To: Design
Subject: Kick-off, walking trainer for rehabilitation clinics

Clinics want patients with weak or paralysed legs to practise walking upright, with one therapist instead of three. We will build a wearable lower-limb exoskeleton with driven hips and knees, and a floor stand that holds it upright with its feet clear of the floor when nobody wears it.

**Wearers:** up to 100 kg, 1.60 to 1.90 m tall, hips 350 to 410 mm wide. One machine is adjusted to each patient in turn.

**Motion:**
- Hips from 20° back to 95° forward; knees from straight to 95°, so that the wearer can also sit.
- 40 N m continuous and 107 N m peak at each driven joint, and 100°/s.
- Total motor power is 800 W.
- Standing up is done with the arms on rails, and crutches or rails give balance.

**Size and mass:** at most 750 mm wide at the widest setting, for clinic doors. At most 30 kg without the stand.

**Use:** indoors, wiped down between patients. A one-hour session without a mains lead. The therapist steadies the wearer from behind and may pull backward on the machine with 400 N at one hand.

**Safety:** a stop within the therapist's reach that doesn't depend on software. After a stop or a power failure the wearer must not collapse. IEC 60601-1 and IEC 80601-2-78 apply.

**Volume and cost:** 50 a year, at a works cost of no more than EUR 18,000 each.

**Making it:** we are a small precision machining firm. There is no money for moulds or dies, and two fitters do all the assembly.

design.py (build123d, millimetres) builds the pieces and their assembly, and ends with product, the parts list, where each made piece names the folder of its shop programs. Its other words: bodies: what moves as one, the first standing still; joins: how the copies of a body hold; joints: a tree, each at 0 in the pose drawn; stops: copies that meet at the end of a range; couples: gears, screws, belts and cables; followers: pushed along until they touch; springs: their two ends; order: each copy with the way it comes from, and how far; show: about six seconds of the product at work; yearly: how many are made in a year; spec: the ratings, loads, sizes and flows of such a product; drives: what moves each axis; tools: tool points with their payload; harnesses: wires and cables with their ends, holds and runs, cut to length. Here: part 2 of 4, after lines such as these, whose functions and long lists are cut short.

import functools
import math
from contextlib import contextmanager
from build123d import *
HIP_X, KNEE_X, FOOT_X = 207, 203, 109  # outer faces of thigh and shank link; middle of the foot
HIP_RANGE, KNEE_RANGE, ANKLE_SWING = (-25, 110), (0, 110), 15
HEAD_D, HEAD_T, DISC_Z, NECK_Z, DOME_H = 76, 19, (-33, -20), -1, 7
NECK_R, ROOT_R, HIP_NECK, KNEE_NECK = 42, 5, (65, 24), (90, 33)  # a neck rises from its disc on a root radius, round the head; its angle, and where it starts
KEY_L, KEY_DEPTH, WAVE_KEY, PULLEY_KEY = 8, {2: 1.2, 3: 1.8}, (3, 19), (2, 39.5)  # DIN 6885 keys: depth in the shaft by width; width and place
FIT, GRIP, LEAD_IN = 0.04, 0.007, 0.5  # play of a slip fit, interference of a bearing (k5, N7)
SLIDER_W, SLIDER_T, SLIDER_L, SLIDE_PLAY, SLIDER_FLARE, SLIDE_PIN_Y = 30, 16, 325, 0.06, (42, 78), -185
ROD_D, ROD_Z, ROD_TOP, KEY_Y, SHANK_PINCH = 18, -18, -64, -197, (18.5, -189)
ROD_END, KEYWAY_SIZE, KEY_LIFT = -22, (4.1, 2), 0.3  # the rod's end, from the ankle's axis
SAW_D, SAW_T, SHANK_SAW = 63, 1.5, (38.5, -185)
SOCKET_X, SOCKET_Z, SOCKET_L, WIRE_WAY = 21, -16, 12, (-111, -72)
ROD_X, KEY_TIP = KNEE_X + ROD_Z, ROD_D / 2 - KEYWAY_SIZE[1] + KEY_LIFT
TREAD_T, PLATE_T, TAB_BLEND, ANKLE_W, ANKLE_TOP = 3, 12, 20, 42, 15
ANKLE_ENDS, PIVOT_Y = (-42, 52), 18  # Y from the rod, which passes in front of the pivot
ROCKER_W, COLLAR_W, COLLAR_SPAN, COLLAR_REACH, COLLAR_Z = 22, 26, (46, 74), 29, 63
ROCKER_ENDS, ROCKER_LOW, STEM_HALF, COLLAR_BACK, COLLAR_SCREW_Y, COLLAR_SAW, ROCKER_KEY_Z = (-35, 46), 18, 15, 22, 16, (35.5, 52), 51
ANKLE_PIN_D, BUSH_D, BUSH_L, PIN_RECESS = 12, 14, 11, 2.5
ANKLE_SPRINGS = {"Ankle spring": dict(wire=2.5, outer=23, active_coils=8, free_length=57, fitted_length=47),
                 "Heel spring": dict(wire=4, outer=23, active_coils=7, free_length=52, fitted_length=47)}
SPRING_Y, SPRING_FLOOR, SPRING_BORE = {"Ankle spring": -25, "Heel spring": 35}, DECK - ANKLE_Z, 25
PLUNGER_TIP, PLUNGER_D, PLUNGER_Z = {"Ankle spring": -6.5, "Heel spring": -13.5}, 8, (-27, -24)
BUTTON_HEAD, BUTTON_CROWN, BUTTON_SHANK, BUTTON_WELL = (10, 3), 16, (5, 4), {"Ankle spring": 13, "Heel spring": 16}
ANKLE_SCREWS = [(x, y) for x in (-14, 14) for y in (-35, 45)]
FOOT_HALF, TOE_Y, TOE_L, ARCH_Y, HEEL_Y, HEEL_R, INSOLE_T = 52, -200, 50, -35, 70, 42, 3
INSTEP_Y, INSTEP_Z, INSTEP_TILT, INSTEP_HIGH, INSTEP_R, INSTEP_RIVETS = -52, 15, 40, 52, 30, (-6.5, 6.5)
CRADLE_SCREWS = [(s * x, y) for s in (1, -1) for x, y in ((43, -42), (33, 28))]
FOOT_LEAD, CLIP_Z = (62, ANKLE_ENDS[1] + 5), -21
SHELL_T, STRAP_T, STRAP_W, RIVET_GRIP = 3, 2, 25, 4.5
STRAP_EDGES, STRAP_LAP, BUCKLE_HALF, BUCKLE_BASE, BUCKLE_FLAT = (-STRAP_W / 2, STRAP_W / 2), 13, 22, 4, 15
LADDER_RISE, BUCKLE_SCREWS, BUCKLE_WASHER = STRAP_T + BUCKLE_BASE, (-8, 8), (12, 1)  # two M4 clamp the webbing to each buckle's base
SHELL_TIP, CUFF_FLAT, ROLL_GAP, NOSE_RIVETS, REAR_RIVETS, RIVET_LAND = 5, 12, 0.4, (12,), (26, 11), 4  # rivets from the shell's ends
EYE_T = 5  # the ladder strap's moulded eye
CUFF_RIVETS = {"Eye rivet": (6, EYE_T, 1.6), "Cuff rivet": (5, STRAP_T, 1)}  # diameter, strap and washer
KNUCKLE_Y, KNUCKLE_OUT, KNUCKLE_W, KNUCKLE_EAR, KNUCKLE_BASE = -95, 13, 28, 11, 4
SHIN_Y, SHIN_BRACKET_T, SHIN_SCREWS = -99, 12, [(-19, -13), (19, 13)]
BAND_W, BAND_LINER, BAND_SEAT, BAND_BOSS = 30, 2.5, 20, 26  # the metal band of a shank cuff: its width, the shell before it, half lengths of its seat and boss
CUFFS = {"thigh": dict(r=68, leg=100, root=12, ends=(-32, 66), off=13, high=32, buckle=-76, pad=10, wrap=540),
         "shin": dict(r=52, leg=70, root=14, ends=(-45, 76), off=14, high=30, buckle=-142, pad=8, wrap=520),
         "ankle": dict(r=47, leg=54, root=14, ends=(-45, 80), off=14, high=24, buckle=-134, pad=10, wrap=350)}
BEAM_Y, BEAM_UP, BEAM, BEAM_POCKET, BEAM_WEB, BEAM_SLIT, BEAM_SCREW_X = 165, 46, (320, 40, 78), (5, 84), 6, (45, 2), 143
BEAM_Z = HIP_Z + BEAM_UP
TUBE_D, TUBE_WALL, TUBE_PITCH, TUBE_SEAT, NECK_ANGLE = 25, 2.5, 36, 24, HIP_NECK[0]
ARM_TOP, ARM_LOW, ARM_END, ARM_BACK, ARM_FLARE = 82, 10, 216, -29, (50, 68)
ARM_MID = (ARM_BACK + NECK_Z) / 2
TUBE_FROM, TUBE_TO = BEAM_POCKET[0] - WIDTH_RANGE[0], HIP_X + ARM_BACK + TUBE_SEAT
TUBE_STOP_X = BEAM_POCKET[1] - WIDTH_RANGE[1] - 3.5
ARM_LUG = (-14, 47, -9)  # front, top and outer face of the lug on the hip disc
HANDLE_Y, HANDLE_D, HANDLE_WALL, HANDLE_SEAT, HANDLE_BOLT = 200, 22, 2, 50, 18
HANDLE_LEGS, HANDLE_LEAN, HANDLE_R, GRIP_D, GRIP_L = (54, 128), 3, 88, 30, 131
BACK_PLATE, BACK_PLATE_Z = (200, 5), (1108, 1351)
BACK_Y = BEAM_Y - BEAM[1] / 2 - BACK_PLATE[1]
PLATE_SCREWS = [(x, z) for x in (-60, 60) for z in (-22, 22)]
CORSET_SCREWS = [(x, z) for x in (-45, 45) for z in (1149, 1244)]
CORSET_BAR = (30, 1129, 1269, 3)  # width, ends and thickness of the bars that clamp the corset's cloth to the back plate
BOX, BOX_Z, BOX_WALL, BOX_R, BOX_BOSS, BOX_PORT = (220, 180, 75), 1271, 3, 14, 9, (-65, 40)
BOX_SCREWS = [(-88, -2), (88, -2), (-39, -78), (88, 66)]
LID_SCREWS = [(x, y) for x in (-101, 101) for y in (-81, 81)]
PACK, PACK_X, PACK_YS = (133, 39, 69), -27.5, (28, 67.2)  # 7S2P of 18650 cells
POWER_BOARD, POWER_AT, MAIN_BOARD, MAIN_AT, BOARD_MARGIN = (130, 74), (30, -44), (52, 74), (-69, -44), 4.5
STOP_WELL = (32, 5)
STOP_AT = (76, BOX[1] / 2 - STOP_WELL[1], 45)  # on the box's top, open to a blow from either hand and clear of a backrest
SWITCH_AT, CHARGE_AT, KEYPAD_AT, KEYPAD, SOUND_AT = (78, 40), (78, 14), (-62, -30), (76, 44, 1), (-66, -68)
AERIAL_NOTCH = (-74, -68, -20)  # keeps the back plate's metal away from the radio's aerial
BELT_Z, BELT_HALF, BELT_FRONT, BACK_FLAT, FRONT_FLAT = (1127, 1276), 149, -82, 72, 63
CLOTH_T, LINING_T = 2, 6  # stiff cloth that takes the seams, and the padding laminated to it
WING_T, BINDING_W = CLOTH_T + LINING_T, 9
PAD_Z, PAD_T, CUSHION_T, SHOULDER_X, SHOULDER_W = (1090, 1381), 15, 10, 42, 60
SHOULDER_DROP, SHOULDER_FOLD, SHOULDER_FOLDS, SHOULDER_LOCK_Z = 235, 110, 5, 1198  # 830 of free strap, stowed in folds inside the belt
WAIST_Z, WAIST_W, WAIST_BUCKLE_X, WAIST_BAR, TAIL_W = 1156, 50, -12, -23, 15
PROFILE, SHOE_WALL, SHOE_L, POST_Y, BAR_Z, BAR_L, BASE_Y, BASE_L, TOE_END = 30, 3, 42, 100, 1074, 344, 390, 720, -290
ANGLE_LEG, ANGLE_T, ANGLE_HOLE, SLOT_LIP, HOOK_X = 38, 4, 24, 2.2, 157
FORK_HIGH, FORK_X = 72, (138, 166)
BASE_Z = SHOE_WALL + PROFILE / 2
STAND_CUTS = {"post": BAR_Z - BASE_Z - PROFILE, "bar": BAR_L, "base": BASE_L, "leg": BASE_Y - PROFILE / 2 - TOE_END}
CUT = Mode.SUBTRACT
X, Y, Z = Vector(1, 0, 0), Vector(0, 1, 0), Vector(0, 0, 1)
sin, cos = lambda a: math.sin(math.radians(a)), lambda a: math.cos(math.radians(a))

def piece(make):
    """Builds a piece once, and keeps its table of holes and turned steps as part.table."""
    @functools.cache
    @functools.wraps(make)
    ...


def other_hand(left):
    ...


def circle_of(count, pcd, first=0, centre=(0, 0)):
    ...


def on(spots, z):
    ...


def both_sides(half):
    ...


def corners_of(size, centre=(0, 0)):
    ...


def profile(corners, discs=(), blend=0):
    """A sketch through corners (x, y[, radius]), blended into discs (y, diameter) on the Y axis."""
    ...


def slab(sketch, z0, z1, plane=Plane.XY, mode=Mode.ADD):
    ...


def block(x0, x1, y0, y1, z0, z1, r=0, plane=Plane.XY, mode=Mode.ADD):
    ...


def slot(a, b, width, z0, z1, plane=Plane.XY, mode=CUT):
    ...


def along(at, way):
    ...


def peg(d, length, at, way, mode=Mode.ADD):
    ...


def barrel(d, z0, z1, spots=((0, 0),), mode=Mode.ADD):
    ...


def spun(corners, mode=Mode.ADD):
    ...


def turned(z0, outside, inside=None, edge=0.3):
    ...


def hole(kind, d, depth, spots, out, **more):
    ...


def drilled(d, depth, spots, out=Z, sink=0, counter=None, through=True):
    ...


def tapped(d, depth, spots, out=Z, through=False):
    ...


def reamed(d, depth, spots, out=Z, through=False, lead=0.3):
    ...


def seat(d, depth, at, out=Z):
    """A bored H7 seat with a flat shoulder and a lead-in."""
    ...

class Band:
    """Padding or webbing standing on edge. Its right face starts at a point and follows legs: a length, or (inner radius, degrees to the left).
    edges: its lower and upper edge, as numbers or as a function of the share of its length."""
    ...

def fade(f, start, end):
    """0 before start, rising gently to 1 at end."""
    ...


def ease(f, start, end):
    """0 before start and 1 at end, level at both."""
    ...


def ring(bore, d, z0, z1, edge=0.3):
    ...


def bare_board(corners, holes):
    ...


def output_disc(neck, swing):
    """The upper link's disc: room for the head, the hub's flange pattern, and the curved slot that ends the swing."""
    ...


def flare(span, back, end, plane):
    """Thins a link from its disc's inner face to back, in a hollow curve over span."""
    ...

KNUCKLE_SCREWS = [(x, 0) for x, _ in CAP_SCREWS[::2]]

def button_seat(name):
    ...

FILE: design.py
@piece
def make_ankle_rocker_left():
    """Socket and pinch collar for the rod. Its underside is a shallow vee, whose faces land flat on the block's floor."""
    half, wide, (front, back), (low, top) = ROCKER_W / 2, COLLAR_W / 2, ROCKER_ENDS, COLLAR_SPAN
    under = lambda y: abs(y - PIVOT_Y) * sin(ANKLE_SWING) / cos(ANKLE_SWING) - ROCKER_LOW / cos(ANKLE_SWING)
    edge = [(front, under(front)), (PIVOT_Y, under(PIVOT_Y), ROCKER_LOW + 4), (back, under(back)), (back, 8, 2), (STEM_HALF, 10, 5.5), (STEM_HALF, low - 12, 9), (COLLAR_BACK, low - 3, 3),
            (COLLAR_BACK, top, 2), (-STEM_HALF, top, 2), (-STEM_HALF, 6, 5.5), (front, 0, 1)]
    with BuildPart() as p:
        slab(profile(edge), -COLLAR_REACH, wide, Plane.YZ)
        for x0, x1 in ((-COLLAR_REACH, -half), (half, wide)):
            block(x0, x1, front, back, ROD_END, low, mode=CUT)
        reamed(ROD_D, top + ROCKER_LOW, [(0, 0, top)], through=True, lead=LEAD_IN)
        reamed(BUSH_D, ROCKER_W, [(half, PIVOT_Y, 0)], X, through=True)
        for name, y in SPRING_Y.items():
            hole("counterbore", BUTTON_WELL[name], button_seat(name)[2] + ROCKER_LOW, [(0, y, -ROCKER_LOW)], -Z)
            reamed(BUTTON_SHANK[0] - FIT / 2, BUTTON_SHANK[1] + 0.2, [button_seat(name)], -Z)
        slot(COLLAR_SAW, (COLLAR_SAW[0], top + SAW_D), SAW_D, -SAW_T / 2, SAW_T / 2, Plane.YZ)
        drilled(5.5, wide - SAW_T / 2, [(wide, COLLAR_SCREW_Y, COLLAR_Z)], X, through=False)
        tapped(5, 13, [(-SAW_T / 2, COLLAR_SCREW_Y, COLLAR_Z)], X)
        tapped(8, 13, [(-COLLAR_REACH, 0, COLLAR_Z)], -X)
        tapped(4, COLLAR_REACH - ROD_D / 2 + 0.5, [(-COLLAR_REACH, 0, ROCKER_KEY_Z)], -X)
    return p.part


@piece
def make_ankle_rocker_right():
    return other_hand(make_ankle_rocker_left())


@piece
def make_ankle_block():
    w, (front, back), base, floor, well = ANKLE_W / 2, ANKLE_ENDS, SPRING_FLOOR, -ROCKER_LOW, ROD_D + 2
    with BuildPart() as p:
        block(-w, w, front, back, base, ANKLE_TOP, 7)
        block(-ROCKER_W / 2 - 1.1, ROCKER_W / 2 + 1.1, front + 3, back - 2.5, floor, ANKLE_TOP, 4.2, mode=CUT)
        for y, z in ((-3.5, ROD_END + 0.5), (-1, ROD_END - 8)):  # the rod's end swings here
            slot((0, y), (0, 10), well - 0.6, z, floor)
        hole("counterbore", SPRING_BORE, PLUNGER_Z[1] - base, [(0, y, base) for y in SPRING_Y.values()], -Z)
        reamed(PLUNGER_D, floor - PLUNGER_Z[1], [(0, y, PLUNGER_Z[1]) for y in SPRING_Y.values()], -Z, through=True, lead=LEAD_IN)
        for s in (1, -1):
            hole("counterbore", 18, PIN_RECESS, [(s * w, PIVOT_Y, 0)], X * s)
        reamed(ANKLE_PIN_D, 2 * (w - PIN_RECESS), [(w - PIN_RECESS, PIVOT_Y, 0)], X, through=True)
        tapped(5, 13.5, on(ANKLE_SCREWS, base), -Z)
        tapped(3, 7, [(0, back, CLIP_Z)], Y)
    return p.part


@piece
def make_ankle_pin():
    half = ANKLE_W / 2 - PIN_RECESS
    with BuildPart() as p:
        turned(-half, [(ANKLE_PIN_D - FIT, half), (17, half + PIN_RECESS)], edge=LEAD_IN)
        tapped(6, 10, [(0, 0, -half)], -Z)
    return p.part


@piece
def make_ankle_spring(name):
    spring = ANKLE_SPRINGS[name]
    return ring(spring["outer"] - 2 * spring["wire"], spring["outer"], 0, spring["fitted_length"], 0)


@piece
def make_plunger(name):
    """Hardened and greased. Its nose runs in the block's floor, and its spigot centres the spring."""
    spring, (low, high) = ANKLE_SPRINGS[name], PLUNGER_Z
    with BuildPart() as p:
        turned(low - 4, [(spring["outer"] - 2 * spring["wire"] - 1, low), (SPRING_BORE - 0.4, high), (PLUNGER_D - FIT, PLUNGER_TIP[name])], edge=LEAD_IN)
        for z in PLUNGER_Z:
            fillet(p.edges().filter_by(GeomType.CIRCLE).filter_by_position(Axis.Z, z - 0.1, z + 0.1).sort_by(SortBy.RADIUS)[0], 0.5)
    return p.part


@piece
def make_thrust_button():
    (d, high), (shank, long) = BUTTON_HEAD, BUTTON_SHANK
    with BuildPart() as p:
        turned(-long, [(shank, 0), (d, high + 1)])
        with Locations((0, 0, high - BUTTON_CROWN)):
            Sphere(BUTTON_CROWN, mode=Mode.INTERSECT)
    return p.part


@piece
def make_ankle_apron():
    w, (front, back) = ANKLE_W / 2 - 0.5, ANKLE_ENDS
    with BuildPart() as p:
        block(-w, w, front + 0.5, back - 0.5, 0, 2, 6.5)
        block(-ROCKER_W / 2 - 0.5, ROCKER_W / 2 + 0.5, -STEM_HALF - 6, STEM_HALF + 5, 0, 2, 1, mode=CUT)
    return p.part


@piece
def make_ankle_bush():
    with BuildPart() as p:
        turned(1 - BUSH_L, [(BUSH_D, 0), (20, 1)], [(ANKLE_PIN_D + FIT / 2, 1)], 0.2)
    return p.part


@piece
def make_lead_clip():
    reach, high = ROD_X - FOOT_X - FOOT_LEAD[0], FOOT_LEAD[1] - ANKLE_ENDS[1]
    with BuildPart() as p:
        block(-5, reach, -5, 5, 0, 4, 2)
        block(reach - 4, reach + 4, -5, 5, 0, high + 3.5, 1)
        peg(3.2, 10, (reach, -5, high), Y, CUT)
        block(reach - 1.1, reach + 1.1, -5, 5, high, high + 4, mode=CUT)
        drilled(3.4, 4, [(0, 0, 4)])
    return p.part


def sole(inset=0, tab=False, toe=TOE_Y):
    half, r, heel = FOOT_HALF - inset, HEEL_R - inset, HEEL_Y - HEEL_R
    lean = math.degrees(math.atan2(FOOT_HALF - HEEL_R, heel - ARCH_Y))
    x, y = r * cos(lean), heel + r * sin(lean)
    with BuildSketch(mode=Mode.PRIVATE) as s:
        with BuildLine():
            Polyline((half, toe + FOOT_HALF), (half, ARCH_Y), (x, y))
            ThreePointArc((x, y), (0, HEEL_Y - inset), (-x, y))
            Polyline((-x, y), (-half, ARCH_Y), (-half, toe + FOOT_HALF))
            ThreePointArc((-half, toe + FOOT_HALF), (0, toe + inset), (half, toe + FOOT_HALF))
        make_face()
        if tab:
            edge, front, back = ROD_X - FOOT_X + ANKLE_W / 2, ANKLE_ENDS[0], ANKLE_ENDS[1] + 10
            add(profile([(0, front - 2 * TAB_BLEND), (half, front - 2 * TAB_BLEND), (half, front, TAB_BLEND), (edge, front, 7), (edge, back, 7), (0, back)]))
    return s.sketch


FOOT_SCREWS = [(ROD_X - FOOT_X + x, y) for x, y in ANKLE_SCREWS]


@piece
def make_foot_plate_left():
    with BuildPart() as p:
        slab(sole(tab=True), 0, PLATE_T)
        drilled(5.5, PLATE_T, on(FOOT_SCREWS, 0), -Z, sink=11.3)
        tapped(3, PLATE_T, on(CRADLE_SCREWS, PLATE_T), through=True)
    return p.part


@piece
def make_foot_plate_right():
    return other_hand(make_foot_plate_left())


@piece
def make_tread():
    with BuildPart() as p:
        slab(sole(tab=True, toe=TOE_Y - TOE_L), 0, TREAD_T)
    return p.part


@piece
def make_toe_piece():
    """Lies on the tread in front of the foot plate, and bends with the shoe."""
    start = TOE_Y + FOOT_HALF
    with BuildPart() as p:
        slab(sole(toe=TOE_Y - TOE_L), 0, PLATE_T)
        block(-60, 60, start - 20, HEEL_Y + 1, 0, PLATE_T, mode=CUT)
        barrel(2 * FOOT_HALF + 0.4, 0, PLATE_T, [(0, start)], CUT)
    return p.part


CRADLE_FRONT, CRADLE_FLANGE = INSTEP_Y - 13, 14


@piece
def make_heel_cradle():
    side = [(CRADLE_FRONT, 0), (CRADLE_FRONT, INSTEP_Z + 13, 12.9), (INSTEP_Y + 13, INSTEP_Z + 13, 12.9), (INSTEP_Y + 13, 10, 3), (15, 10, 30), (55, 40, 20), (HEEL_Y + 1, 46), (HEEL_Y + 1, 0)]
    with BuildPart() as p:
        slab(sole(), 0, 50)
        slab(sole(SHELL_T), INSOLE_T, 50, mode=CUT)
        slab(sole(CRADLE_FLANGE), 0, INSOLE_T, mode=CUT)
        slab(profile(side), -60, 60, Plane.YZ, Mode.INTERSECT)
        block(-60, 60, FOOT_LEAD[1] - 3.5, FOOT_LEAD[1] + 3.5, 0, 1.3, mode=CUT)  # way for the insole's tail
        drilled(3.4, INSOLE_T, on(CRADLE_SCREWS, INSOLE_T), sink=6.8)
        for s in (1, -1):
            spots = [(s * (FOOT_HALF - SHELL_T), INSTEP_Y + k * cos(INSTEP_TILT), INSTEP_Z + k * sin(INSTEP_TILT)) for k in INSTEP_RIVETS]
            drilled(4.2, SHELL_T, spots, X * -s, counter=(8, SHELL_T + STRAP_T - RIVET_GRIP))
    return p.part


@piece
def make_sensor_insole_left():
    with BuildPart() as p:
        slab(sole(2), 0, INSOLE_T)
        block(-60, 60, CRADLE_FRONT - 8, HEEL_Y, 0, INSOLE_T, mode=CUT)
        slab(sole(CRADLE_FLANGE + 0.5), 0, INSOLE_T)
        block(0, FOOT_LEAD[0], FOOT_LEAD[1] - 3, FOOT_LEAD[1] + 3, 0, 1)
        barrel(8, 0, 9, [FOOT_LEAD])
    return p.part


@piece
def make_sensor_insole_right():
    return other_hand(make_sensor_insole_left())


@piece
def make_instep_pad():
    leg, top, turn = INSTEP_HIGH - INSTEP_R - 14, 2 * (FOOT_HALF - INSTEP_R), (INSTEP_R - 8, 90)
    half = lambda f: 35 - 12 * fade(abs(f - 0.5), 0.2, 0.5)
    pad = Band(8, (FOOT_HALF, 14), 90, [leg, turn, top, turn, leg], lambda f: (-half(f), half(f)))
    return pad.solid([(pad.length / 2 + x, 0, BUCKLE_WASHER[0] + 2) for x in BUCKLE_SCREWS])


@piece
def make_instep_strap():
    legs = [INSTEP_HIGH - INSTEP_R + 8, (INSTEP_R, 90), 2 * (FOOT_HALF - INSTEP_R)]
    strap = Band(STRAP_T, (FOOT_HALF + STRAP_T, -8), 90, legs, STRAP_EDGES)
    return strap.solid([(8, z, 4) for z in INSTEP_RIVETS] + [(strap.length - legs[-1] / 2 + x, 0, 4.5) for x in BUCKLE_SCREWS])


@piece
def make_instep_ladder_strap():
    """Its tail runs on down the far side, and lets out 90 for a shoe."""
    side, turn = INSTEP_HIGH - INSTEP_R + LADDER_RISE, (INSTEP_R, -90)
    legs = [side + 8, turn, 2 * (FOOT_HALF - INSTEP_R) + STRAP_T + ROLL_GAP, turn, side - 6]
    return Band(STRAP_T, (-FOOT_HALF, -8), 90, legs, STRAP_EDGES).solid([(8, z, 4) for z in INSTEP_RIVETS])


# ================================================================ cuffs, about the leg's axis; angles run from the mount toward the back
def round_the_leg(r, angle):
    return Vector(-r * cos(angle), r * sin(angle))


def hoop(r, t, first, last, edges):
    """A band of inner radius r round the leg."""
    return Band(t, round_the_leg(r + t, last), -90 - last, [(r, last - first)], edges)


def shell_point(cuff, angle, wall=0):
    """A point wall behind the shell's inner face, which is two arcs with a flat at the mount."""
    return Vector(cuff["leg"] - cuff["r"], math.copysign(CUFF_FLAT / 2, angle)) + round_the_leg(cuff["leg"] + wall, angle)


def angle_of(way):
    return math.degrees(math.atan2(way.Y, -way.X))


def shell_back(cuff):
    """Centre and radius of the shell's outer face, and the angles of its ends: the wall thickens toward the mount, as the bending moment does."""
    nose, tip = (shell_point(cuff, angle, SHELL_TIP) for angle in cuff["ends"])
    arc = Edge.make_three_point_arc(nose, shell_point(cuff, sum(cuff["ends"]) / 2, cuff["root"]), tip)
    return arc.arc_center, arc.radius, {-1: angle_of(nose - arc.arc_center), 1: angle_of(tip - arc.arc_center)}


def shell_rivets(cuff):
    """Each rivet's name, its point on the outer face, and the way out."""
    centre, r, ends = shell_back(cuff)
    rows = (("Eye rivet", -1, NOSE_RIVETS), ("Cuff rivet", 1, REAR_RIVETS))
    ways = [(name, round_the_leg(1, ends[way] - way * math.degrees(s / r))) for name, way, row in rows for s in row]
    return [(name, centre + way * r, way) for name, way in ways]


def rivet_size(name):
    d, lap, washer = CUFF_RIVETS[name]
    return d, washer + lap + RIVET_LAND


def shell_plan(cuff):
    at, (first, last) = functools.partial(shell_point, cuff), cuff["ends"]
    with BuildSketch(mode=Mode.PRIVATE) as plan:
        with BuildLine():
            ThreePointArc(at(first, SHELL_TIP), at((first + last) / 2, cuff["root"]), at(last, SHELL_TIP))
            Polyline(at(last, SHELL_TIP), at(last, -1), at(first, -1), at(first, SHELL_TIP))
        make_face()
    return plan.sketch


def leg_plan(cuff, wall=0):
    with BuildSketch(mode=Mode.PRIVATE) as plan, Locations((cuff["leg"] - cuff["r"], 0)):
        SlotCenterToCenter(CUFF_FLAT, 2 * (cuff["leg"] + wall), 90)
    return plan.sketch


def cuff_shell(cuff, fork=False):
    r, high, edge = cuff["r"], cuff["high"], BAND_W / 2 + 0.2
    mount, (nose, tip) = -r - cuff["off"], (shell_point(cuff, angle, SHELL_TIP) for angle in cuff["ends"])
    with BuildPart() as p:
        slab(shell_plan(cuff), -high, high)
        slab(profile(both_sides([(15 if fork else edge + 3, nose.Y - 1, 5), (high, -20, 20), (high, 36, 30), (17, tip.Y + 2)])), -2 * r, 2 * r, Plane.ZY, Mode.INTERSECT)
        if fork:
            for y in (-KNUCKLE_W / 2 - KNUCKLE_EAR, KNUCKLE_W / 2):
                slab(profile([(6 - r, -15), (mount - 7, -7, 6), (mount - 7, 7, 6), (6 - r, 15)]), y, y + KNUCKLE_EAR, Plane.XZ)
            peg(19, KNUCKLE_W, (mount, -KNUCKLE_W / 2, 0), Y, CUT)
            for s in (1, -1):
                peg(12, 30, (mount, s * (KNUCKLE_W / 2 + KNUCKLE_EAR), 0), Y * s, CUT)
            drilled(5.3, KNUCKLE_W + 2 * KNUCKLE_EAR, [(mount, KNUCKLE_W / 2 + KNUCKLE_EAR, 0)], Y)
        else:  # a channel for the band, and a window for its boss
            slab(shell_plan(cuff) - leg_plan(cuff, BAND_LINER), -edge, edge, mode=CUT)
            block(mount, 5 - r, -BAND_BOSS, BAND_BOSS, -edge, edge, mode=CUT)
            block(mount - 10, mount + 0.3, -r, r, -high, high, mode=CUT)
        slab(leg_plan(cuff), -high, high, mode=CUT)
        for name, spot, way in shell_rivets(cuff):
            d = CUFF_RIVETS[name][0]
            drilled(d + 0.2, 16, [spot - way * 15], -way, counter=(2 * d, 15 - RIVET_LAND * fork))
    return p.part


@piece
def make_cuff_band(kind):
    """Carries the leg and both straps to the mount, where one screw clamps it metal on metal at the tilt that is set."""
    cuff, half = CUFFS[kind], BAND_W / 2
    r, mount, (centre, back, _) = cuff["r"], -cuff["r"] - cuff["off"], shell_back(cuff)
    run_out = lambda y: (centre.X - math.sqrt(back ** 2 - (y - centre.Y) ** 2) + 0.1, y)
    with BuildPart() as p:
        slab(shell_plan(cuff) - leg_plan(cuff, BAND_LINER), -half, half)
        slab(profile([(mount, -BAND_SEAT), (mount, BAND_SEAT), run_out(BAND_SEAT + 6), (-r, BAND_BOSS), (-r, -BAND_BOSS), run_out(-BAND_SEAT - 14)]), -half, half)
        block(mount - 10, mount, -r, r, -half, half, mode=CUT)
        for name, spot, way in shell_rivets(cuff):
            d, middle = CUFF_RIVETS[name][0], spot - way * (RIVET_LAND + 9)
            slot(*(tuple(middle + Z.cross(way) * s * 7)[:2] for s in (-1, 1)), 18, -half, half)  # a land for the rivet's head
            drilled(d + 0.2, RIVET_LAND, [spot], way)
        drilled(8.4, cuff["off"], [(-r, 0, 0)], X, sink=18)
    return p.part


def taut(rounds, angle, way):
    """The legs of a strap that is drawn over rounds (centre, radius), from an angle on the first until it meets the last. way: 1 toward the back."""
    legs, now = [], angle
    for k, ((a, ra), (b, rb)) in enumerate(zip(rounds, rounds[1:])):
        leaves = angle_of(b - a) - way * math.degrees(math.acos((ra - rb) / (b - a).length))
        turn = way * (leaves - now) % 360
        if turn > 270:  # it passes clear of this one
            return taut(rounds[:k] + rounds[k + 1:], angle, way)
        legs += [(ra, -way * turn), math.sqrt((b - a).length ** 2 - (ra - rb) ** 2)]
        now = leaves
    return legs


def roll_rounds(cuff, lift):
    """The front and the rear half turn of the rolled wrap, lift above it."""
    step = (cuff["pad"] + ROLL_GAP) / 2
    return [(Vector(0, -CUFF_FLAT / 2), cuff["r"] + lift), (Vector(step, CUFF_FLAT / 2), cuff["r"] - step + lift)]


def shell_edge(cuff, way, lift=0):
    """The bend of a strap over one end of the shell."""
    centre, r, ends = shell_back(cuff)
    return centre + round_the_leg(r - 4, ends[way]) + round_the_leg(2.5, ends[way] + 90 * way), 4 + lift


def riveted_strap(cuff, way, rivets, rounds, buckle_screws=()):
    centre, r, ends = shell_back(cuff)
    start, d = ends[way] - way * math.degrees((rivets[0] + STRAP_LAP) / r), CUFF_RIVETS["Cuff rivet" if way > 0 else "Eye rivet"][0]
    legs = taut([(centre, r), shell_edge(cuff, way), *rounds], start, way)
    strap = Band(STRAP_T, centre + round_the_leg(r + STRAP_T * (way < 0), start), 90 * way - start, legs, STRAP_EDGES)
    holes = [((rivets[0] + STRAP_LAP - s) * (1 + STRAP_T / 2 / r), 0, d) for s in rivets]
    return strap.solid(holes + [(strap.length - BUCKLE_HALF + x, 0, 4.5) for x in buckle_screws])


def under_buckle(cuff, rise, places, bend=8):
    """The bends between which a strap lies flat, rise above the buckle's pad."""
    centre, r = roll_rounds(cuff, SHELL_T)[0]
    return [(centre + round_the_leg(r + rise - bend, cuff["buckle"]) + round_the_leg(s, cuff["buckle"] + 90), bend) for s in places]


def cuff_strap(cuff):
    """Webbing from the shell's rear end to the far end of the buckle's base."""
    return riveted_strap(cuff, 1, REAR_RIVETS, [*roll_rounds(cuff, SHELL_T)[::-1], *under_buckle(cuff, 0, (-BUCKLE_FLAT, BUCKLE_HALF))], BUCKLE_SCREWS)


@piece
def make_ladder_strap(kind):
    """From the shell's nose through the buckle; its tail lies on round the back of the empty cuff. Its teeth are left off"""
    cuff, over = CUFFS[kind], STRAP_T + ROLL_GAP
    rounds = [roll_rounds(cuff, SHELL_T)[0], *under_buckle(cuff, LADDER_RISE, (BUCKLE_HALF, -BUCKLE_HALF)), *roll_rounds(cuff, SHELL_T + over), shell_edge(cuff, 1, over)]
    strap, (name, spot, way) = riveted_strap(cuff, -1, NOSE_RIVETS, rounds), shell_rivets(cuff)[0]
    with BuildPart() as p:
        add(strap)
        with Locations(along(spot + way * 0.2, way)):
            Cone(STRAP_W / 2 - 0.5, STRAP_W / 2 - 2, EYE_T - 0.2, align=(Align.CENTER, Align.CENTER, Align.MIN))
        peg(CUFF_RIVETS[name][0] + 0.1, 2 * EYE_T, spot - way, way, CUT)
    return p.part


def cuff_wrap(cuff, edges, hand=-1):
    """Lines the shell from its rear end, and rolls up in half turns. edges: lower and upper edge by the angle from the mount. hand: 1 left, -1 right."""
    t, back = cuff["pad"], cuff["ends"][1]
    legs = [(cuff["leg"] - t, back)]
    for k, done in enumerate(range(0, cuff["wrap"], 180)):
        legs += [CUFF_FLAT, (cuff["r"] - t - k * (t + ROLL_GAP) / 2, min(180, cuff["wrap"] - done))]
    return Band(t, shell_point(cuff, back), -90 - back, legs, lambda f: sorted(-hand * z for z in edges(back - f * (back + cuff["wrap"])))).solid()


def oval_pad(r, t, angle, wide, high, buckle_screws=()):
    span, half = math.degrees(wide / 2 / r), lambda f: high / 2 * math.sqrt(1 - (1.86 * (f - 0.5)) ** 2)
    pad = hoop(r, t, angle - span, angle + span, lambda f: (-half(f), half(f)))
    return pad.solid([(pad.length / 2 + x, 0, BUCKLE_WASHER[0] + 2) for x in buckle_screws])


@piece
def make_thigh_shell():
    return cuff_shell(CUFFS["thigh"], fork=True)


@piece
def make_shin_shell():
    return cuff_shell(CUFFS["shin"])


@piece
def make_ankle_shell():
    return cuff_shell(CUFFS["ankle"])


@piece
def make_thigh_strap():
    return cuff_strap(CUFFS["thigh"])


@piece
def make_shin_strap():
    return cuff_strap(CUFFS["shin"])


@piece
def make_ankle_strap():
    return cuff_strap(CUFFS["ankle"])


@piece
def make_thigh_pad(hand):
    edges = lambda a: (-78 + 11 * cos(a) + 11 * cos(2 * a) + 30 * ease(a, 0, 70), 39 + 17 * cos(a) - 16 * ease(a, 0, 70))  # cut low at the groin
    return cuff_wrap(CUFFS["thigh"], edges, hand)


@piece
def make_shin_pad(hand):
    return cuff_wrap(CUFFS["shin"], lambda a: (-33 + 3 * cos(2 * a), 28 + 4 * cos(a) + 19 * ease(a, -120, -520) + 5 * ease(a, 0, -520) * cos(a)), hand)


@piece
def make_ankle_pad():
    return cuff_wrap(CUFFS["ankle"], lambda a: (-23 - 5 * sin(a), 23 + 5 * sin(a)))  # cut narrow over the instep


@piece
def make_buckle_pad():
    return oval_pad(CUFFS["thigh"]["r"], SHELL_T, CUFFS["thigh"]["buckle"], 76, 68, BUCKLE_SCREWS)


@piece
def make_shin_buckle_pad():
    return oval_pad(CUFFS["shin"]["r"], SHELL_T, CUFFS["shin"]["buckle"], 68, 60, BUCKLE_SCREWS)


@piece
def make_tendon_pad():
    return oval_pad(roll_rounds(CUFFS["ankle"], -CUFFS["ankle"]["pad"] - 5)[1][1], 5, 90, 52, 58)


@piece
def make_cuff_knuckle():
    half = KNUCKLE_W / 2
    with BuildPart() as p:
        block(-25, 25, -18, 18, 0, KNUCKLE_BASE, 6)
        block(-half, half, -7, 7, KNUCKLE_BASE, KNUCKLE_OUT + 6, 1)
        drilled(4.5, KNUCKLE_BASE, on(KNUCKLE_SCREWS, KNUCKLE_BASE), sink=9.1)
        drilled(5.3, KNUCKLE_W, [(half, 0, KNUCKLE_OUT)], X)
    return p.part


@piece
def make_shin_bracket():
    with BuildPart() as p:
        block(-26, 26, -21, 21, 0, SHIN_BRACKET_T, 4)
        for x, y in both_sides([(24, -5.5), (24, 5.5)]):  # two flutes leave a rib on each end
            slot((x, y), (1.5 * x, y), 6.5, 0, SHIN_BRACKET_T)
        drilled(4.5, SHIN_BRACKET_T, on(both_sides(SHIN_SCREWS), SHIN_BRACKET_T), counter=(7.4, 5))
        tapped(8, SHIN_BRACKET_T, [(0, 0, SHIN_BRACKET_T)], through=True)
    return p.part


@piece
def make_ratchet_buckle():
    """Z from the face on which the ladder strap slides."""
    with BuildPart() as p:
        block(-BUCKLE_HALF, BUCKLE_HALF, -15, 15, -BUCKLE_BASE, 0, 4)
        barrel(4, -BUCKLE_BASE, 0, [(x, 0) for x in BUCKLE_SCREWS], CUT)
        for s in (1, -1):
            slab(profile([(-18, -1), (18, -1), (15, 8, 3), (-4, 13, 6), (-16, 8, 3)]), s * 14 - 1, s * 14 + 1, Plane.XZ)
        peg(5, 33, (-4, -16.5, 7), Y)
        peg(3, 32, (12, -16, 4), Y)
        slab(profile([(2, 3, 2), (1, 13, 4), (-14, 14, 10), (-28, 9, 1), (-27, 6, 1), (-12, 9, 4), (-9, 3, 2)]), -11.5, 11.5, Plane.XZ)  # lever
        slab(profile([(6, 2), (15, 2), (25, 8, 1), (23, 11, 1), (8, 7, 2)]), -9, 9, Plane.XZ)  # release
    return p.part


# ================================================================ pelvis
TUBE_UPS = [BEAM_UP - TUBE_PITCH / 2, BEAM_UP + TUBE_PITCH / 2]


@piece
def make_crossbeam():
    w, d, h = (size / 2 for size in BEAM)
    with BuildPart() as p:
        block(-w, w, -h, h, -d, d, 4, Plane.XZ)
        for s in (1, -1):
            block(s * BEAM_POCKET[0], s * BEAM_POCKET[1], 3.5 - h, h - 3.5, -d, d - BEAM_WEB, 5.2, Plane.XZ, CUT)
            block(s * (w - BEAM_SLIT[0]), s * w, -BEAM_SLIT[1] / 2, BEAM_SLIT[1] / 2, -h, h, mode=CUT)
            reamed(TUBE_D, w - BEAM_POCKET[1] + 0.1, [(s * w, 0, up - BEAM_UP) for up in TUBE_UPS], X * s, through=True, lead=LEAD_IN)
            drilled(6.6, d - BEAM_SLIT[1] / 2, [(s * BEAM_SCREW_X, d, 0)], Y)
            tapped(6, d - BEAM_SLIT[1] / 2, [(s * BEAM_SCREW_X, -d, 0)], -Y, through=True)
        tapped(5, BEAM_WEB, [(x, -d, z) for x, z in PLATE_SCREWS], -Y, through=True)
        drilled(6.6, BEAM_WEB, [(x, -d, z - BEAM_Z) for x, z in CORSET_SCREWS[::2]], -Y)  # room for the corset screws' tips
    return p.part


@piece
def make_width_tube():
    """Z outward from the middle of the pelvis, X backward."""
    with BuildPart() as p:
        turned(TUBE_FROM, [(TUBE_D - SLIDE_PLAY, TUBE_TO)], [(TUBE_D - 2 * TUBE_WALL, TUBE_TO)], LEAD_IN)
        tapped(4, TUBE_D, [(TUBE_D / 2, 0, TUBE_STOP_X)], X, through=True)
        reamed(6, TUBE_D, [(0, TUBE_D / 2, HIP_X + ARM_MID)], Y, through=True, lead=0)
    return p.part


@piece
def make_pelvic_arm_left():
    along, across = Vector(cos(NECK_ANGLE), sin(NECK_ANGLE)), Vector(sin(NECK_ANGLE), -cos(NECK_ANGLE))
    neck = lambda t: tuple(along * t - across * 20)[:2]
    edge = [(26, -22), (70, 38, 30), (122, 40, 20), (146, ARM_LOW, 12), (186, ARM_LOW, 14), (ARM_END, 26, 10), (ARM_END, ARM_TOP, 3), (140, ARM_TOP, 40), (*neck(53), 10)]
    front, top, face = ARM_LUG
    lug = [(*neck((top + 20 * across.Y) / along.Y), 4.5), (front, top, 2), (front, 10)]
    with BuildPart() as p:
        slab(profile(edge + lug, [(0, HEAD_D)], 10), DISC_Z[0], NECK_Z)
        flare(ARM_FLARE, ARM_BACK, ARM_END, Plane.XZ)
        block(-HEAD_D, HEAD_D, 20, HEAD_D, face, NECK_Z, plane=Plane.XY.rotated((0, 0, NECK_ANGLE)), mode=CUT)
        output_disc(HIP_NECK, (-HIP_RANGE[1], -HIP_RANGE[0]))
        slot((78, 54), (130, 60), 16, NECK_Z - 8, NECK_Z)
        for up in TUBE_UPS:
            seat(TUBE_D, TUBE_SEAT, (BEAM_Y, up, ARM_BACK), -Z)
        reamed(6, ARM_TOP - ARM_LOW, [(BEAM_Y, ARM_TOP, ARM_MID)], Y, through=True)
        drilled(HANDLE_D + 0.2, HANDLE_SEAT, [(HANDLE_Y, ARM_TOP, ARM_MID)], Y, through=False)
        drilled(5.5, NECK_Z - ARM_BACK, [(HANDLE_Y, ARM_TOP - HANDLE_SEAT + HANDLE_BOLT, NECK_Z)])
    return p.part


@piece
def make_pelvic_arm_right():
    return other_hand(make_pelvic_arm_left())


HANDLE_KNEE = Vector(HANDLE_R * (1 - cos(HANDLE_LEAN)), 0, HANDLE_LEGS[0] + HANDLE_R * sin(HANDLE_LEAN))


@piece
def make_handle():
    with BuildPart() as p:
        with BuildLine():
            foot = Line((0, 0, 0), (0, 0, HANDLE_LEGS[0]))
            TangentArc(foot @ 1, HANDLE_KNEE, tangent=Z)
            Line(HANDLE_KNEE, HANDLE_KNEE + Vector(sin(HANDLE_LEAN), 0, cos(HANDLE_LEAN)) * HANDLE_LEGS[1])
        with BuildSketch():
            Circle(HANDLE_D / 2)
            Circle(HANDLE_D / 2 - HANDLE_WALL, mode=CUT)
        sweep()
        drilled(5.5, HANDLE_D + 2, [(HANDLE_D / 2 + 1, 0, HANDLE_BOLT)], X)
    return p.part


@piece
def make_handle_collar():
    r, foot = HANDLE_D / 2 + 0.1, (NECK_Z - ARM_BACK) / 2
    with BuildPart() as p:
        spun([(r, 0), (foot, 0), (foot, 1.5), (r + 1, 5), (r, 5)])
    return p.part


@piece
def make_grip():
    r, ribs = GRIP_D / 2, []
    for z in range(20, GRIP_L - 20, 21):
        ribs += [(r - 1.8, z - 7, 6), (r - 0.2, z, 6), (r - 0.2, z + 8, 6)]
    with BuildPart() as p:
        spun([(HANDLE_D / 2, 0), (r + 0.5, 0), (r + 0.5, 7, 2), *ribs, (r - 1.8, GRIP_L - 13, 3), (r + 0.5, GRIP_L - 9, 2), (r + 0.5, GRIP_L, 4), (0, GRIP_L),
              (0, HANDLE_LEGS[1]), (HANDLE_D / 2, HANDLE_LEGS[1])])
    return p.part

@piece
def make_back_plate():
    """In the box's frame: X to the wearer's right, Y up, Z backward."""
    low, high = (z - BOX_Z for z in BACK_PLATE_Z)
    with BuildPart() as p:
        block(-BACK_PLATE[0] / 2, BACK_PLATE[0] / 2, low, high, 0, BACK_PLATE[1], 14)
        block(-BACK_PLATE[0], *AERIAL_NOTCH, 0, BACK_PLATE[1], 8, mode=CUT)
        drilled(5.5, BACK_PLATE[1], [(x, BEAM_Z + z - BOX_Z, 0) for x, z in PLATE_SCREWS], -Z, sink=11.3)
        tapped(5, BACK_PLATE[1], [(x, z - BOX_Z, 0) for x, z in CORSET_SCREWS], -Z, through=True)
        tapped(4, BACK_PLATE[1], on(BOX_SCREWS, BACK_PLATE[1]), through=True)
    return p.part


BOX_BOARD_HOLES = corners_of(POWER_BOARD, POWER_AT) + corners_of(MAIN_BOARD, MAIN_AT)


@piece
def make_back_box():
    w, h, deep, t = BOX[0] / 2, BOX[1] / 2, BOX[2], BOX_WALL
    shelf, ends = PACK_YS[0] - PACK[1] / 2 - 0.2, [PACK_X + s * (PACK[0] / 2 + 0.3) for s in (-1, 1)]
    with BuildPart() as p:
        block(-w, w, -h, h, 0, deep, BOX_R)
        block(t - w, w - t, t - h, h - t, t, deep, BOX_R - t, mode=CUT)
        barrel(11, t, deep, LID_SCREWS)
        block(1 - w, ends[1] + t, shelf - t, shelf, t, 55)  # bay for the packs
        block(ends[0] - t, ends[0], shelf, h - 1, t, 55)
        block(ends[1], ends[1] + t, shelf, h - 1, t, 28)
        barrel(7, t, BOX_BOSS, BOX_BOARD_HOLES)
        peg(STOP_WELL[0] + 2 * t, STOP_WELL[1] + 1, Vector(STOP_AT) - Y * t, Y)
        peg(*STOP_WELL, STOP_AT, Y, CUT)
        drilled(2.4, 7.5, on(BOX_BOARD_HOLES, BOX_BOSS))
        drilled(4, 7, on(LID_SCREWS, deep))
        drilled(4.5, t, on(BOX_SCREWS, t))
        drilled(6.6, t, [(x, z - BOX_Z, t) for x, z in CORSET_SCREWS[1::2]])  # room for the corset screws' tips
        for s in (1, -1):
            drilled(12.3, t, [(s * w, *BOX_PORT)], X * s)
        drilled(22.3, t, [STOP_AT], Y)  # IEC 60947-5-1 panel hole
    return p.part


@piece
def make_box_lid():
    w, h, t = BOX[0] / 2, BOX[1] / 2, BOX_WALL
    with BuildPart() as p:
        block(-w, w, -h, h, 0, t, BOX_R)
        barrel(3.4, 0, t, LID_SCREWS, CUT)
        barrel(10, 0, t, [KEYPAD_AT], CUT)
        barrel(3, 0, t, circle_of(5, 11, 90, SOUND_AT), CUT)
        barrel(16.3, 0, t, [SWITCH_AT, CHARGE_AT], CUT)
    return p.part


@piece
def make_pack_pad():
    with BuildPart() as p:
        block(-60, 60, -33, 33, 0, 4, 5)
    return p.part


@piece
def make_power_board():
    return bare_board(both_sides([(POWER_BOARD[0] / 2, s * POWER_BOARD[1] / 2) for s in (-1, 1)]), corners_of(POWER_BOARD))


@piece
def make_main_board():
    return bare_board(both_sides([(MAIN_BOARD[0] / 2, s * MAIN_BOARD[1] / 2) for s in (-1, 1)]), corners_of(MAIN_BOARD))


@piece
def make_battery_pack():
    with BuildPart() as p:
        block(-PACK[0] / 2, PACK[0] / 2, -PACK[1] / 2, PACK[1] / 2, 0, PACK[2], 9)
    return p.part


@piece
def make_stop_button():
    with BuildPart() as p:
        spun([(0, -30), (10, -30), (10, -12), (11, -12), (11, 0), (15, 0), (15, 6), (9, 6), (9, 11), (20, 11), (20, 19, 4), (0, 22)])
    return p.part


@piece
def make_panel_part(socket):
    with BuildPart() as p:
        turned(-20, [(14, -10), (16, 0), (19, 2.5)], [(0, -6), (11, 2.5)] if socket else None)
        if not socket:  # the button lies below its bezel
            barrel(13, 0, 2.5, mode=CUT)
            barrel(12, 0, 1.5)
    return p.part


@piece
def make_keypad():
    """Stand, walk, halt and sit; four lamps for the charge and one for a fault."""
    w, h, t = KEYPAD
    with BuildPart() as p:
        block(-w / 2, w / 2, -h / 2, h / 2, 0, t, 4)
        barrel(13, t, t + 0.4, [(17 * (k - 1.5), -8) for k in range(4)])
        barrel(4, t, t + 0.2, [(10 * (k - 2), 12) for k in range(5)])
        barrel(8, -BOX_WALL - 2, 0)
    return p.part


# ---------------------------------------------------------------- corset, in the product's frame
BACK_R, FRONT_R = BELT_HALF - BACK_FLAT - WING_T, BELT_HALF - FRONT_FLAT - WING_T
BELT_SIDE = BACK_Y - BELT_FRONT - BACK_R - FRONT_R - 2 * WING_T
WING_HOLES = [(x, z, 5.5) for x, z in CORSET_SCREWS[2:]]
BACK_CENTRE, WAIST_Y = BACK_Y - WING_T - BACK_R, BELT_FRONT - WING_T - STRAP_T


@piece
def make_corset_inner_wing():
    return Band(CLOTH_T, (0, BACK_Y), 180, [BACK_FLAT, (BACK_R + LINING_T, 90), BELT_SIDE, (FRONT_R + LINING_T, 90), 2 * FRONT_FLAT + 20], BELT_Z).solid(WING_HOLES)


def outer_wing():
    edges = lambda f: (BELT_Z[0], BELT_Z[1] - 9 * f ** 3 - 22 * fade(f, 0.9, 1))
    r = FRONT_R + LINING_T
    return Band(CLOTH_T, (0, BACK_Y - CLOTH_T), 0, [BACK_FLAT, (BACK_R + LINING_T, -90), BELT_SIDE + WING_T, (r, -90), 2 * FRONT_FLAT, (r, -52)], edges)


@piece
def make_corset_outer_wing():
    return outer_wing().solid(WING_HOLES)


@piece
def make_wing_binding():
    """Tape along the outer wing's upper edge, from the wearer's side to its end."""
    wing = outer_wing()
    start = sum(wing.lengths[:2])
    top = lambda f: wing.heights(start + f * (wing.length - start))[1]
    legs = [(leg[0] + CLOTH_T, leg[1]) if isinstance(leg, tuple) else leg for leg in wing.legs[2:]]
    return Band(CLOTH_T, wing.across(start)[1], -90, legs, lambda f: (top(f) - BINDING_W, top(f))).solid()


@piece
def make_inner_wing_lining():
    return Band(LINING_T, (CLOTH_T - BELT_HALF, BACK_CENTRE), -90, [BELT_SIDE, (FRONT_R, 90), 30], BELT_Z).solid()


@piece
def make_outer_wing_lining():
    legs = [BELT_SIDE + WING_T, (FRONT_R, -90), 2 * FRONT_FLAT]
    return Band(LINING_T, (BELT_HALF - WING_T, BACK_CENTRE), -90, legs, lambda f: (BELT_Z[0], BELT_Z[1] - 1 - 6 * f ** 2)).solid()


def back_layer(depth, t, wing, edges, hole_d=0):
    """A layer that lies depth in front of the belt's cloth and follows its curve for wing degrees on each side."""
    r = BACK_R + LINING_T - depth
    layer = Band(t, (BACK_FLAT + r * sin(wing), BACK_CENTRE + r * cos(wing)), 180 - wing, [(r - t, wing), 2 * BACK_FLAT, (r - t, wing)], lambda f: edges(abs(2 * f - 1)))
    return layer.solid([(layer.length / 2 + x, z, hole_d) for x, z in CORSET_SCREWS if hole_d])


def back_edges(f):
    return PAD_Z[0] + 4 * cos(150 * f) ** 2 + 34 * ease(f, 0.6, 1), PAD_Z[1] - (PAD_Z[1] - BELT_Z[1]) * ease(f, 0.5, 1)


@piece
def make_back_panel():
    return back_layer(0, CLOTH_T, 80, back_edges, 5.5)


@piece
def make_back_pad():
    return back_layer(CLOTH_T, PAD_T, 80, back_edges, 16)


@piece
def make_back_binding():
    return back_layer(CLOTH_T + PAD_T, CLOTH_T, 80, lambda f: (back_edges(min(1, f + 0.05))[1] - BINDING_W, back_edges(f)[1]))


@piece
def make_back_cushion():
    return back_layer(CLOTH_T + PAD_T, CUSHION_T, 18, lambda f: (BELT_Z[0] + 12, PAD_Z[1] - 12 - 18 * fade(f, 0.7, 1)))


@piece
def make_shoulder_strap():
    """X backward, Y up."""
    r = (CLOTH_T + PAD_T + CUSHION_T) / 2
    folds = [leg for k in range(SHOULDER_FOLDS) for leg in ((STRAP_T, 180 if k % 2 else -180), SHOULDER_FOLD)]
    return Band(STRAP_T, (BACK_Y - CLOTH_T + STRAP_T, PAD_Z[1] - 95), 90, [92, (r, 180), SHOULDER_DROP, *folds], (-SHOULDER_W / 2, SHOULDER_W / 2)).solid()


@piece
def make_shoulder_lock():
    """Takes the shoulder strap's end under the wearer's arm."""
    half = SHOULDER_W / 2 + 0.5
    with BuildPart() as p:
        block(-half - 4, half + 4, -15, 15, 0, 4, 4)
        for y in (-8, 0, 8):
            block(-half, half, y - 2.2, y + 2.2, 0, 4, 1, mode=CUT)
    return p.part


@piece
def make_corset_bar():
    w, low, high, t = CORSET_BAR
    with BuildPart() as p:
        block(-w / 2, w / 2, 0, high - low, 0, t, 8)
        barrel(5.5, 0, t, [(0, z - low) for _, z in CORSET_SCREWS[:2]], CUT)
    return p.part


def waist_strap(front, doubled=False):
    """One half, from the wearer's left side to front beyond the start of the belt's flat; doubled, it turns round the buckle's bar and runs back."""
    r = FRONT_R + WING_T
    back = [(STRAP_T, 180), front, (r + 3 * STRAP_T, 90), 48] * doubled
    return Band(STRAP_T, (BELT_HALF, WAIST_Y + STRAP_T + r + 48), -90, [48, (r, -90), front, *back], (-WAIST_W / 2, WAIST_W / 2)).solid()


@piece
def make_waist_strap_left():
    return waist_strap(FRONT_FLAT - WAIST_BUCKLE_X - 18)


@piece
def make_waist_strap_right():
    return waist_strap(FRONT_FLAT + WAIST_BUCKLE_X + WAIST_BAR, doubled=True)  # lets the belt out by 200


@piece
def make_strap_tail():
    """The pull by which the belt is tightened. Y up from where it leaves the strap."""
    return Band(TAIL_W, (0, 0), -112, [32, (80, 22), 22, (50, 20), 12, (45, -30), 20], (0, STRAP_T)).solid()


@piece
def make_strap_tip():
    with BuildPart() as p:
        slab(profile([(-22, 20), (-22, -10), (18, -36, 1), (3, -8), (3, 20)]), 0, STRAP_T)
    return p.part


@piece
def make_pull_tab():
    """X backward, Y up; it steps out over the binding."""
    r = 9
    step = math.degrees(math.acos(1 - CLOTH_T / (2 * r + STRAP_T)))
    return Band(STRAP_T, (0, -24), 90, [20, (r, step), (r, -step), 19], STRAP_EDGES).solid()


@piece
def make_waist_buckle():
    with BuildPart() as p:
        block(-35, 35, -29, 29, 0, 11, 5)
        fillet(p.edges().group_by(Axis.Z)[-1], 2.5)
        for x in (WAIST_BAR - 6.3, WAIST_BAR + 2.3, 28):
            block(x - 2.3, x + 2.3, -25.5, 25.5, 0, 11, mode=CUT)
        block(-36, WAIST_BAR, -25.5, 25.5, 2 * STRAP_T, 3 * STRAP_T, mode=CUT)  # the strap's free end runs back under the lip
        block(-14.5, -13.5, -30, 30, 8, 11, mode=CUT)
        block(-17, 24, -25.5, 25.5, 1.8, 9.2, mode=CUT)
        for y in (-20, 0, 20):  # prongs
            block(-18, 16, y - 1.5, y + 1.5, 2.5, 8.5)
        barrel(26, 7, 11, [(6, -35), (6, 35)], CUT)
    return p.part


# ================================================================ stand
def slot_section():
    h = PROFILE / 2
    side = both_sides([(h - 1, h), (4.1, h), (4.1, h - SLOT_LIP), (8.3, h - SLOT_LIP), (8.3, 9.8), (4.5, 6)])
    return [(round(x * cos(a) - y * sin(a), 3), round(x * sin(a) + y * cos(a), 3)) for a in range(0, 360, 90) for x, y in side]


CORE_HOLE = 6.8


def stand_profile(name):
    with BuildPart() as p:
        slab(profile(slot_section()), 0, STAND_CUTS[name])
        barrel(CORE_HOLE, 0, STAND_CUTS[name], mode=CUT)
    return p.part


@piece
def make_stand_post():
    return stand_profile("post")


@piece
def make_stand_bar():
    with BuildPart() as p:
        add(stand_profile("bar"))
        for z, out in ((0, -Z), (BAR_L, Z)):
            hole("tap", 8, 15, [(0, 0, z)], out, core=CORE_HOLE, drill_depth=19, through=False)
    return p.part


@piece
def make_stand_base():
    return stand_profile("base")


@piece
def make_stand_leg():
    return stand_profile("leg")


@piece
def make_stand_shoe():
    h = PROFILE / 2
    with BuildPart() as p:
        block(-BASE_Z, BASE_Z, -BASE_Z, BASE_Z, 0, SHOE_L, 4)
        block(-h - 0.1, h + 0.1, -h - 0.1, h + 0.1, 0, SHOE_L, mode=CUT)
    return p.part


@piece
def make_stand_hook_left():
    """About the middle of the stand's bar: a cap keyed into the bar's slots, and a fork for the crossbeam. The machine leans on the tall front buttress."""
    h, floor = PROFILE / 2 + 0.1, BEAM_Z - BEAM[2] / 2 - BAR_Z
    front, back = (BEAM_Y - POST_Y + s * (BEAM[1] / 2 + 0.2) for s in (-1, 1))
    fork = [(h + 0.2, -h - 4), (front + 10, -h - 4, 20), (back + 18, floor - 20, 10), (back + 18, floor + 18, 3), (back + 4, floor + 18), (back, floor + 12), (back, floor), (front, floor),
            (front, floor + FORK_HIGH - 4), (front - 3, floor + FORK_HIGH), (front - 14, floor + FORK_HIGH, 4), (h - 6, h + 4), (h + 0.2, h + 4)]
    with BuildPart() as p:
        block(-h - 4, h + 12, -h - 4, h + 4, HOOK_X, BAR_L / 2 + 4, 3, Plane.YZ)
        slab(profile(fork), *FORK_X, Plane.YZ)
        block(BEAM[0] / 2 + 0.2, FORK_X[1], front, back, floor, floor + 6)
        block(-h, h, -h, h, HOOK_X, BAR_L / 2, plane=Plane.YZ, mode=CUT)
        for s, start in ((-1, HOOK_X), (1, FORK_X[0])):
            block(s * (h - 6), s * (h + 1), -3.9, 3.9, start, BAR_L / 2, plane=Plane.YZ)
        drilled(8.5, 4, [(BAR_L / 2 + 4, 0, 0)], X)
    return p.part


@piece
def make_stand_hook_right():
    return other_hand(make_stand_hook_left())


@piece
def make_corner_bracket():
    leg, t = ANGLE_LEG, ANGLE_T
    with BuildPart() as p:
        slab(profile([(0, 0), (leg, 0), (leg, t), (t, leg), (0, leg)]), -14, 14)
        block(t, leg, t, leg, -11, 11, mode=CUT)
        drilled(6.6, t, [(ANGLE_HOLE, t, 0)], Y)
        drilled(6.6, t, [(t, ANGLE_HOLE, 0)], X)
    return p.part


@piece
def make_slot_nut():
    with BuildPart() as p:
        slab(profile(both_sides([(4.5, -5), (7.5, -2.5), (7.5, 0), (3.9, 0), (3.9, 1.5)])), -8, 8, Plane.XZ)
        barrel(6, -5, 2, mode=CUT)
    return p.part


# ================================================================ standard parts
HEADS = {"Cap": {2.5: (4.5, 2.5), 3: (5.5, 3), 4: (7, 4), 5: (8.5, 5), 6: (10, 6)}, "Button": {3: (5.7, 1.65), 4: (7.6, 2.2), 5: (9.5, 2.75), 6: (10.5, 3.3), 8: (14, 4.4)},
         "Countersunk": {3: (6.72, 1.86), 4: (8.96, 2.48), 5: (11.2, 3.1), 8: (17.92, 4.96)}, "Tapping": {2.2: (4.2, 1.8), 3: (5.7, 2.5)}}


@piece
def make_screw(kind, d, length):
    wide, high = HEADS.get(kind, {}).get(d, (d, 0))
    r, w = d / 2, wide / 2
    head = {"Cap": [(r, 0), (w, 0), (w, high)], "Countersunk": [(r, -high), (w, 0)], "Set": [(r, 0)]}.get(kind, [(r, 0), (w, 0), (w, high / 4), (w / 2, high)])
    top = head[-1][1]
    with BuildPart() as p:
        spun([(0, -length), (r, -length), *head, (0, top)])
        slab(profile(circle_of(6, 0.6 * d)), top - 0.4 * d, top, mode=CUT)
    return p.part


@piece
def make_nut(d, across, high):
    with BuildPart() as p:
        slab(profile(circle_of(6, across / cos(30))), 0, high)
        barrel(d, 0, high, mode=CUT)
    return p.part


@piece
def make_dowel(d, length):
    with BuildPart() as p:
        turned(0, [(d, length)])
    return p.part


@piece
def make_cable_gland():
    with BuildPart() as p:
        spun([(0, -8), (6, -8), (6, 5.5), (8.35, 5.5), (8.35, 16), (6, 22), (0, 22)])
        slab(profile(circle_of(6, 17.3)), 0, 3.5)
        barrel(7, -8, 22, mode=CUT)
    return p.part


@piece
def make_foot_socket():
    with BuildPart() as p:
        turned(-SOCKET_L, [(7, 0), (9, 1.5)], [(0, -6), (5, 1.5)])
    return p.part


@piece
def make_foot_plug():
    with BuildPart() as p:
        turned(-6, [(5, 1.5), (7, 17), (5, 22)])
    return p.part


@piece
def make_rivet(d, grip):
    head = [(0, 0.6 * d), (0.6 * d, 0.55 * d, d / 2), (0.875 * d, 0), (d / 2, 0)]
    with BuildPart() as p:
        spun([*head, *((r, -grip - z, *blend) for r, z, *blend in reversed(head))])
    return p.part


# ================================================================ how it goes together
PLACES, BODIES, JOINS, STEPS, SCREWS, HARNESSES = {}, {"pelvis": []}, [], [[]], {}, []
JOINTS, STOPS, COUPLES, DRIVES, SPRINGS, FOLLOWERS = [], [], [], [], [], []
SIDES = {1: "left", -1: "right"}
FLIP = Rot(180, 0, 0)


def axis_of(place, v=Z):
    return [round(c, 6) for c in (place * Pos(v)).position - place.position]


def point(place, *v):
    return [round(c, 3) for c in (place * Pos(*v)).position]


def facing(at, out, x=None):
    return Plane(at, x_dir=x, z_dir=out).location


def fit(name, body, *places, way=None, travel=40, to=(), together=False, **how):
    """Places copies of a piece as the next step; they come along their own Z unless a way is given. to: (copy, join) pairs."""
    first = len(PLACES.setdefault(name, []))
    PLACES[name] += places
    names = [f"{name}-{first + k + 1}" for k in range(len(places))]
    BODIES.setdefault(body, []).extend(names)
    JOINS.extend([copy, other, join] for copy in names for other, join in zip(to[::2], to[1::2]))
    if together:
        STEPS[-1][-1]["put"] += names
    else:
        STEPS[-1].append({"put": list(names), **(how or {"from": list(way or axis_of(places[0])), "travel": travel})})
    return names[0]


def screws(kind, d, length, body, frame, spots, out=Z):
    """Screws in tapped metal go in with medium threadlocker; the two key screws of each shank stop just off their keyway's floor."""
    name = f"{kind} screw {'' if kind == 'Tapping' else 'M'}{d}x{length}"
    SCREWS[name] = (kind, d, length)
    return fit(name, body, *[frame * facing(at, out) for at in spots], travel=length + 40)


@contextmanager
def aside(name, way, travel):
    STEPS.append([])
    yield
    steps = STEPS.pop()
    STEPS[-1] += [{"group": name, "steps": steps}, {"put": ["@" + name], "from": list(way), "travel": travel}]


def bearing(size, place, outer_body, inner_body, shaft, way):
    """Pressed onto its shaft by the inner ring; the outer ring slides into its seat with the shaft."""
    fit(f"Bearing {size} inner", inner_body, place, way=way, travel=35, to=(shaft, "press"))
    fit(f"Bearing {size} outer", outer_body, place, together=True)


def keyed(name, body, frame, d, key, screw_z, **how):
    """A hub on its key, with a set screw over the key."""
    width, z = key
    floor = d / 2 - KEY_DEPTH[width]
    fit(f"Key {width}x{width}x{KEY_L}", body, frame * facing((floor, 0, z), X, Z), travel=6)
    hub = fit(name, body, frame, **how)
    screws("Set", 3, 4, body, frame, [(floor + width + 4, 0, screw_z)], X)
    return hub


def lead(name, after, frame, unit, at, out, board, ref, length, way, wires, cover=None, **plug):
    """The wires that a bought unit comes with, plugged into a board. wires: (net, size and colour, amps) for pins 1, 2, ..."""
    via = ["unit", length, *[point(frame, *p) for p in way], "plug"]
    HARNESSES.append({"name": name, "after": after, "runs": [{"via": via, "cover": cover} if cover else via],
                      "ends": {"unit": {"on": unit, "by": "lead", "at": point(frame, *at), "out": axis_of(frame, out)}, "plug": {"board": board, "ref": ref, **plug}},
                      "wires": [[net, f"unit.{k + 1}", f"plug.{k + 1}", size, amps] for k, (net, size, amps) in enumerate(wires)]})


def sensor_wires(a, b):
    return [(net, "AWG28 silicone " + colour, 0.02) for net, colour in (("+3V3", "red"), ("GND", "black"), (a, "yellow"), (b, "white"))]
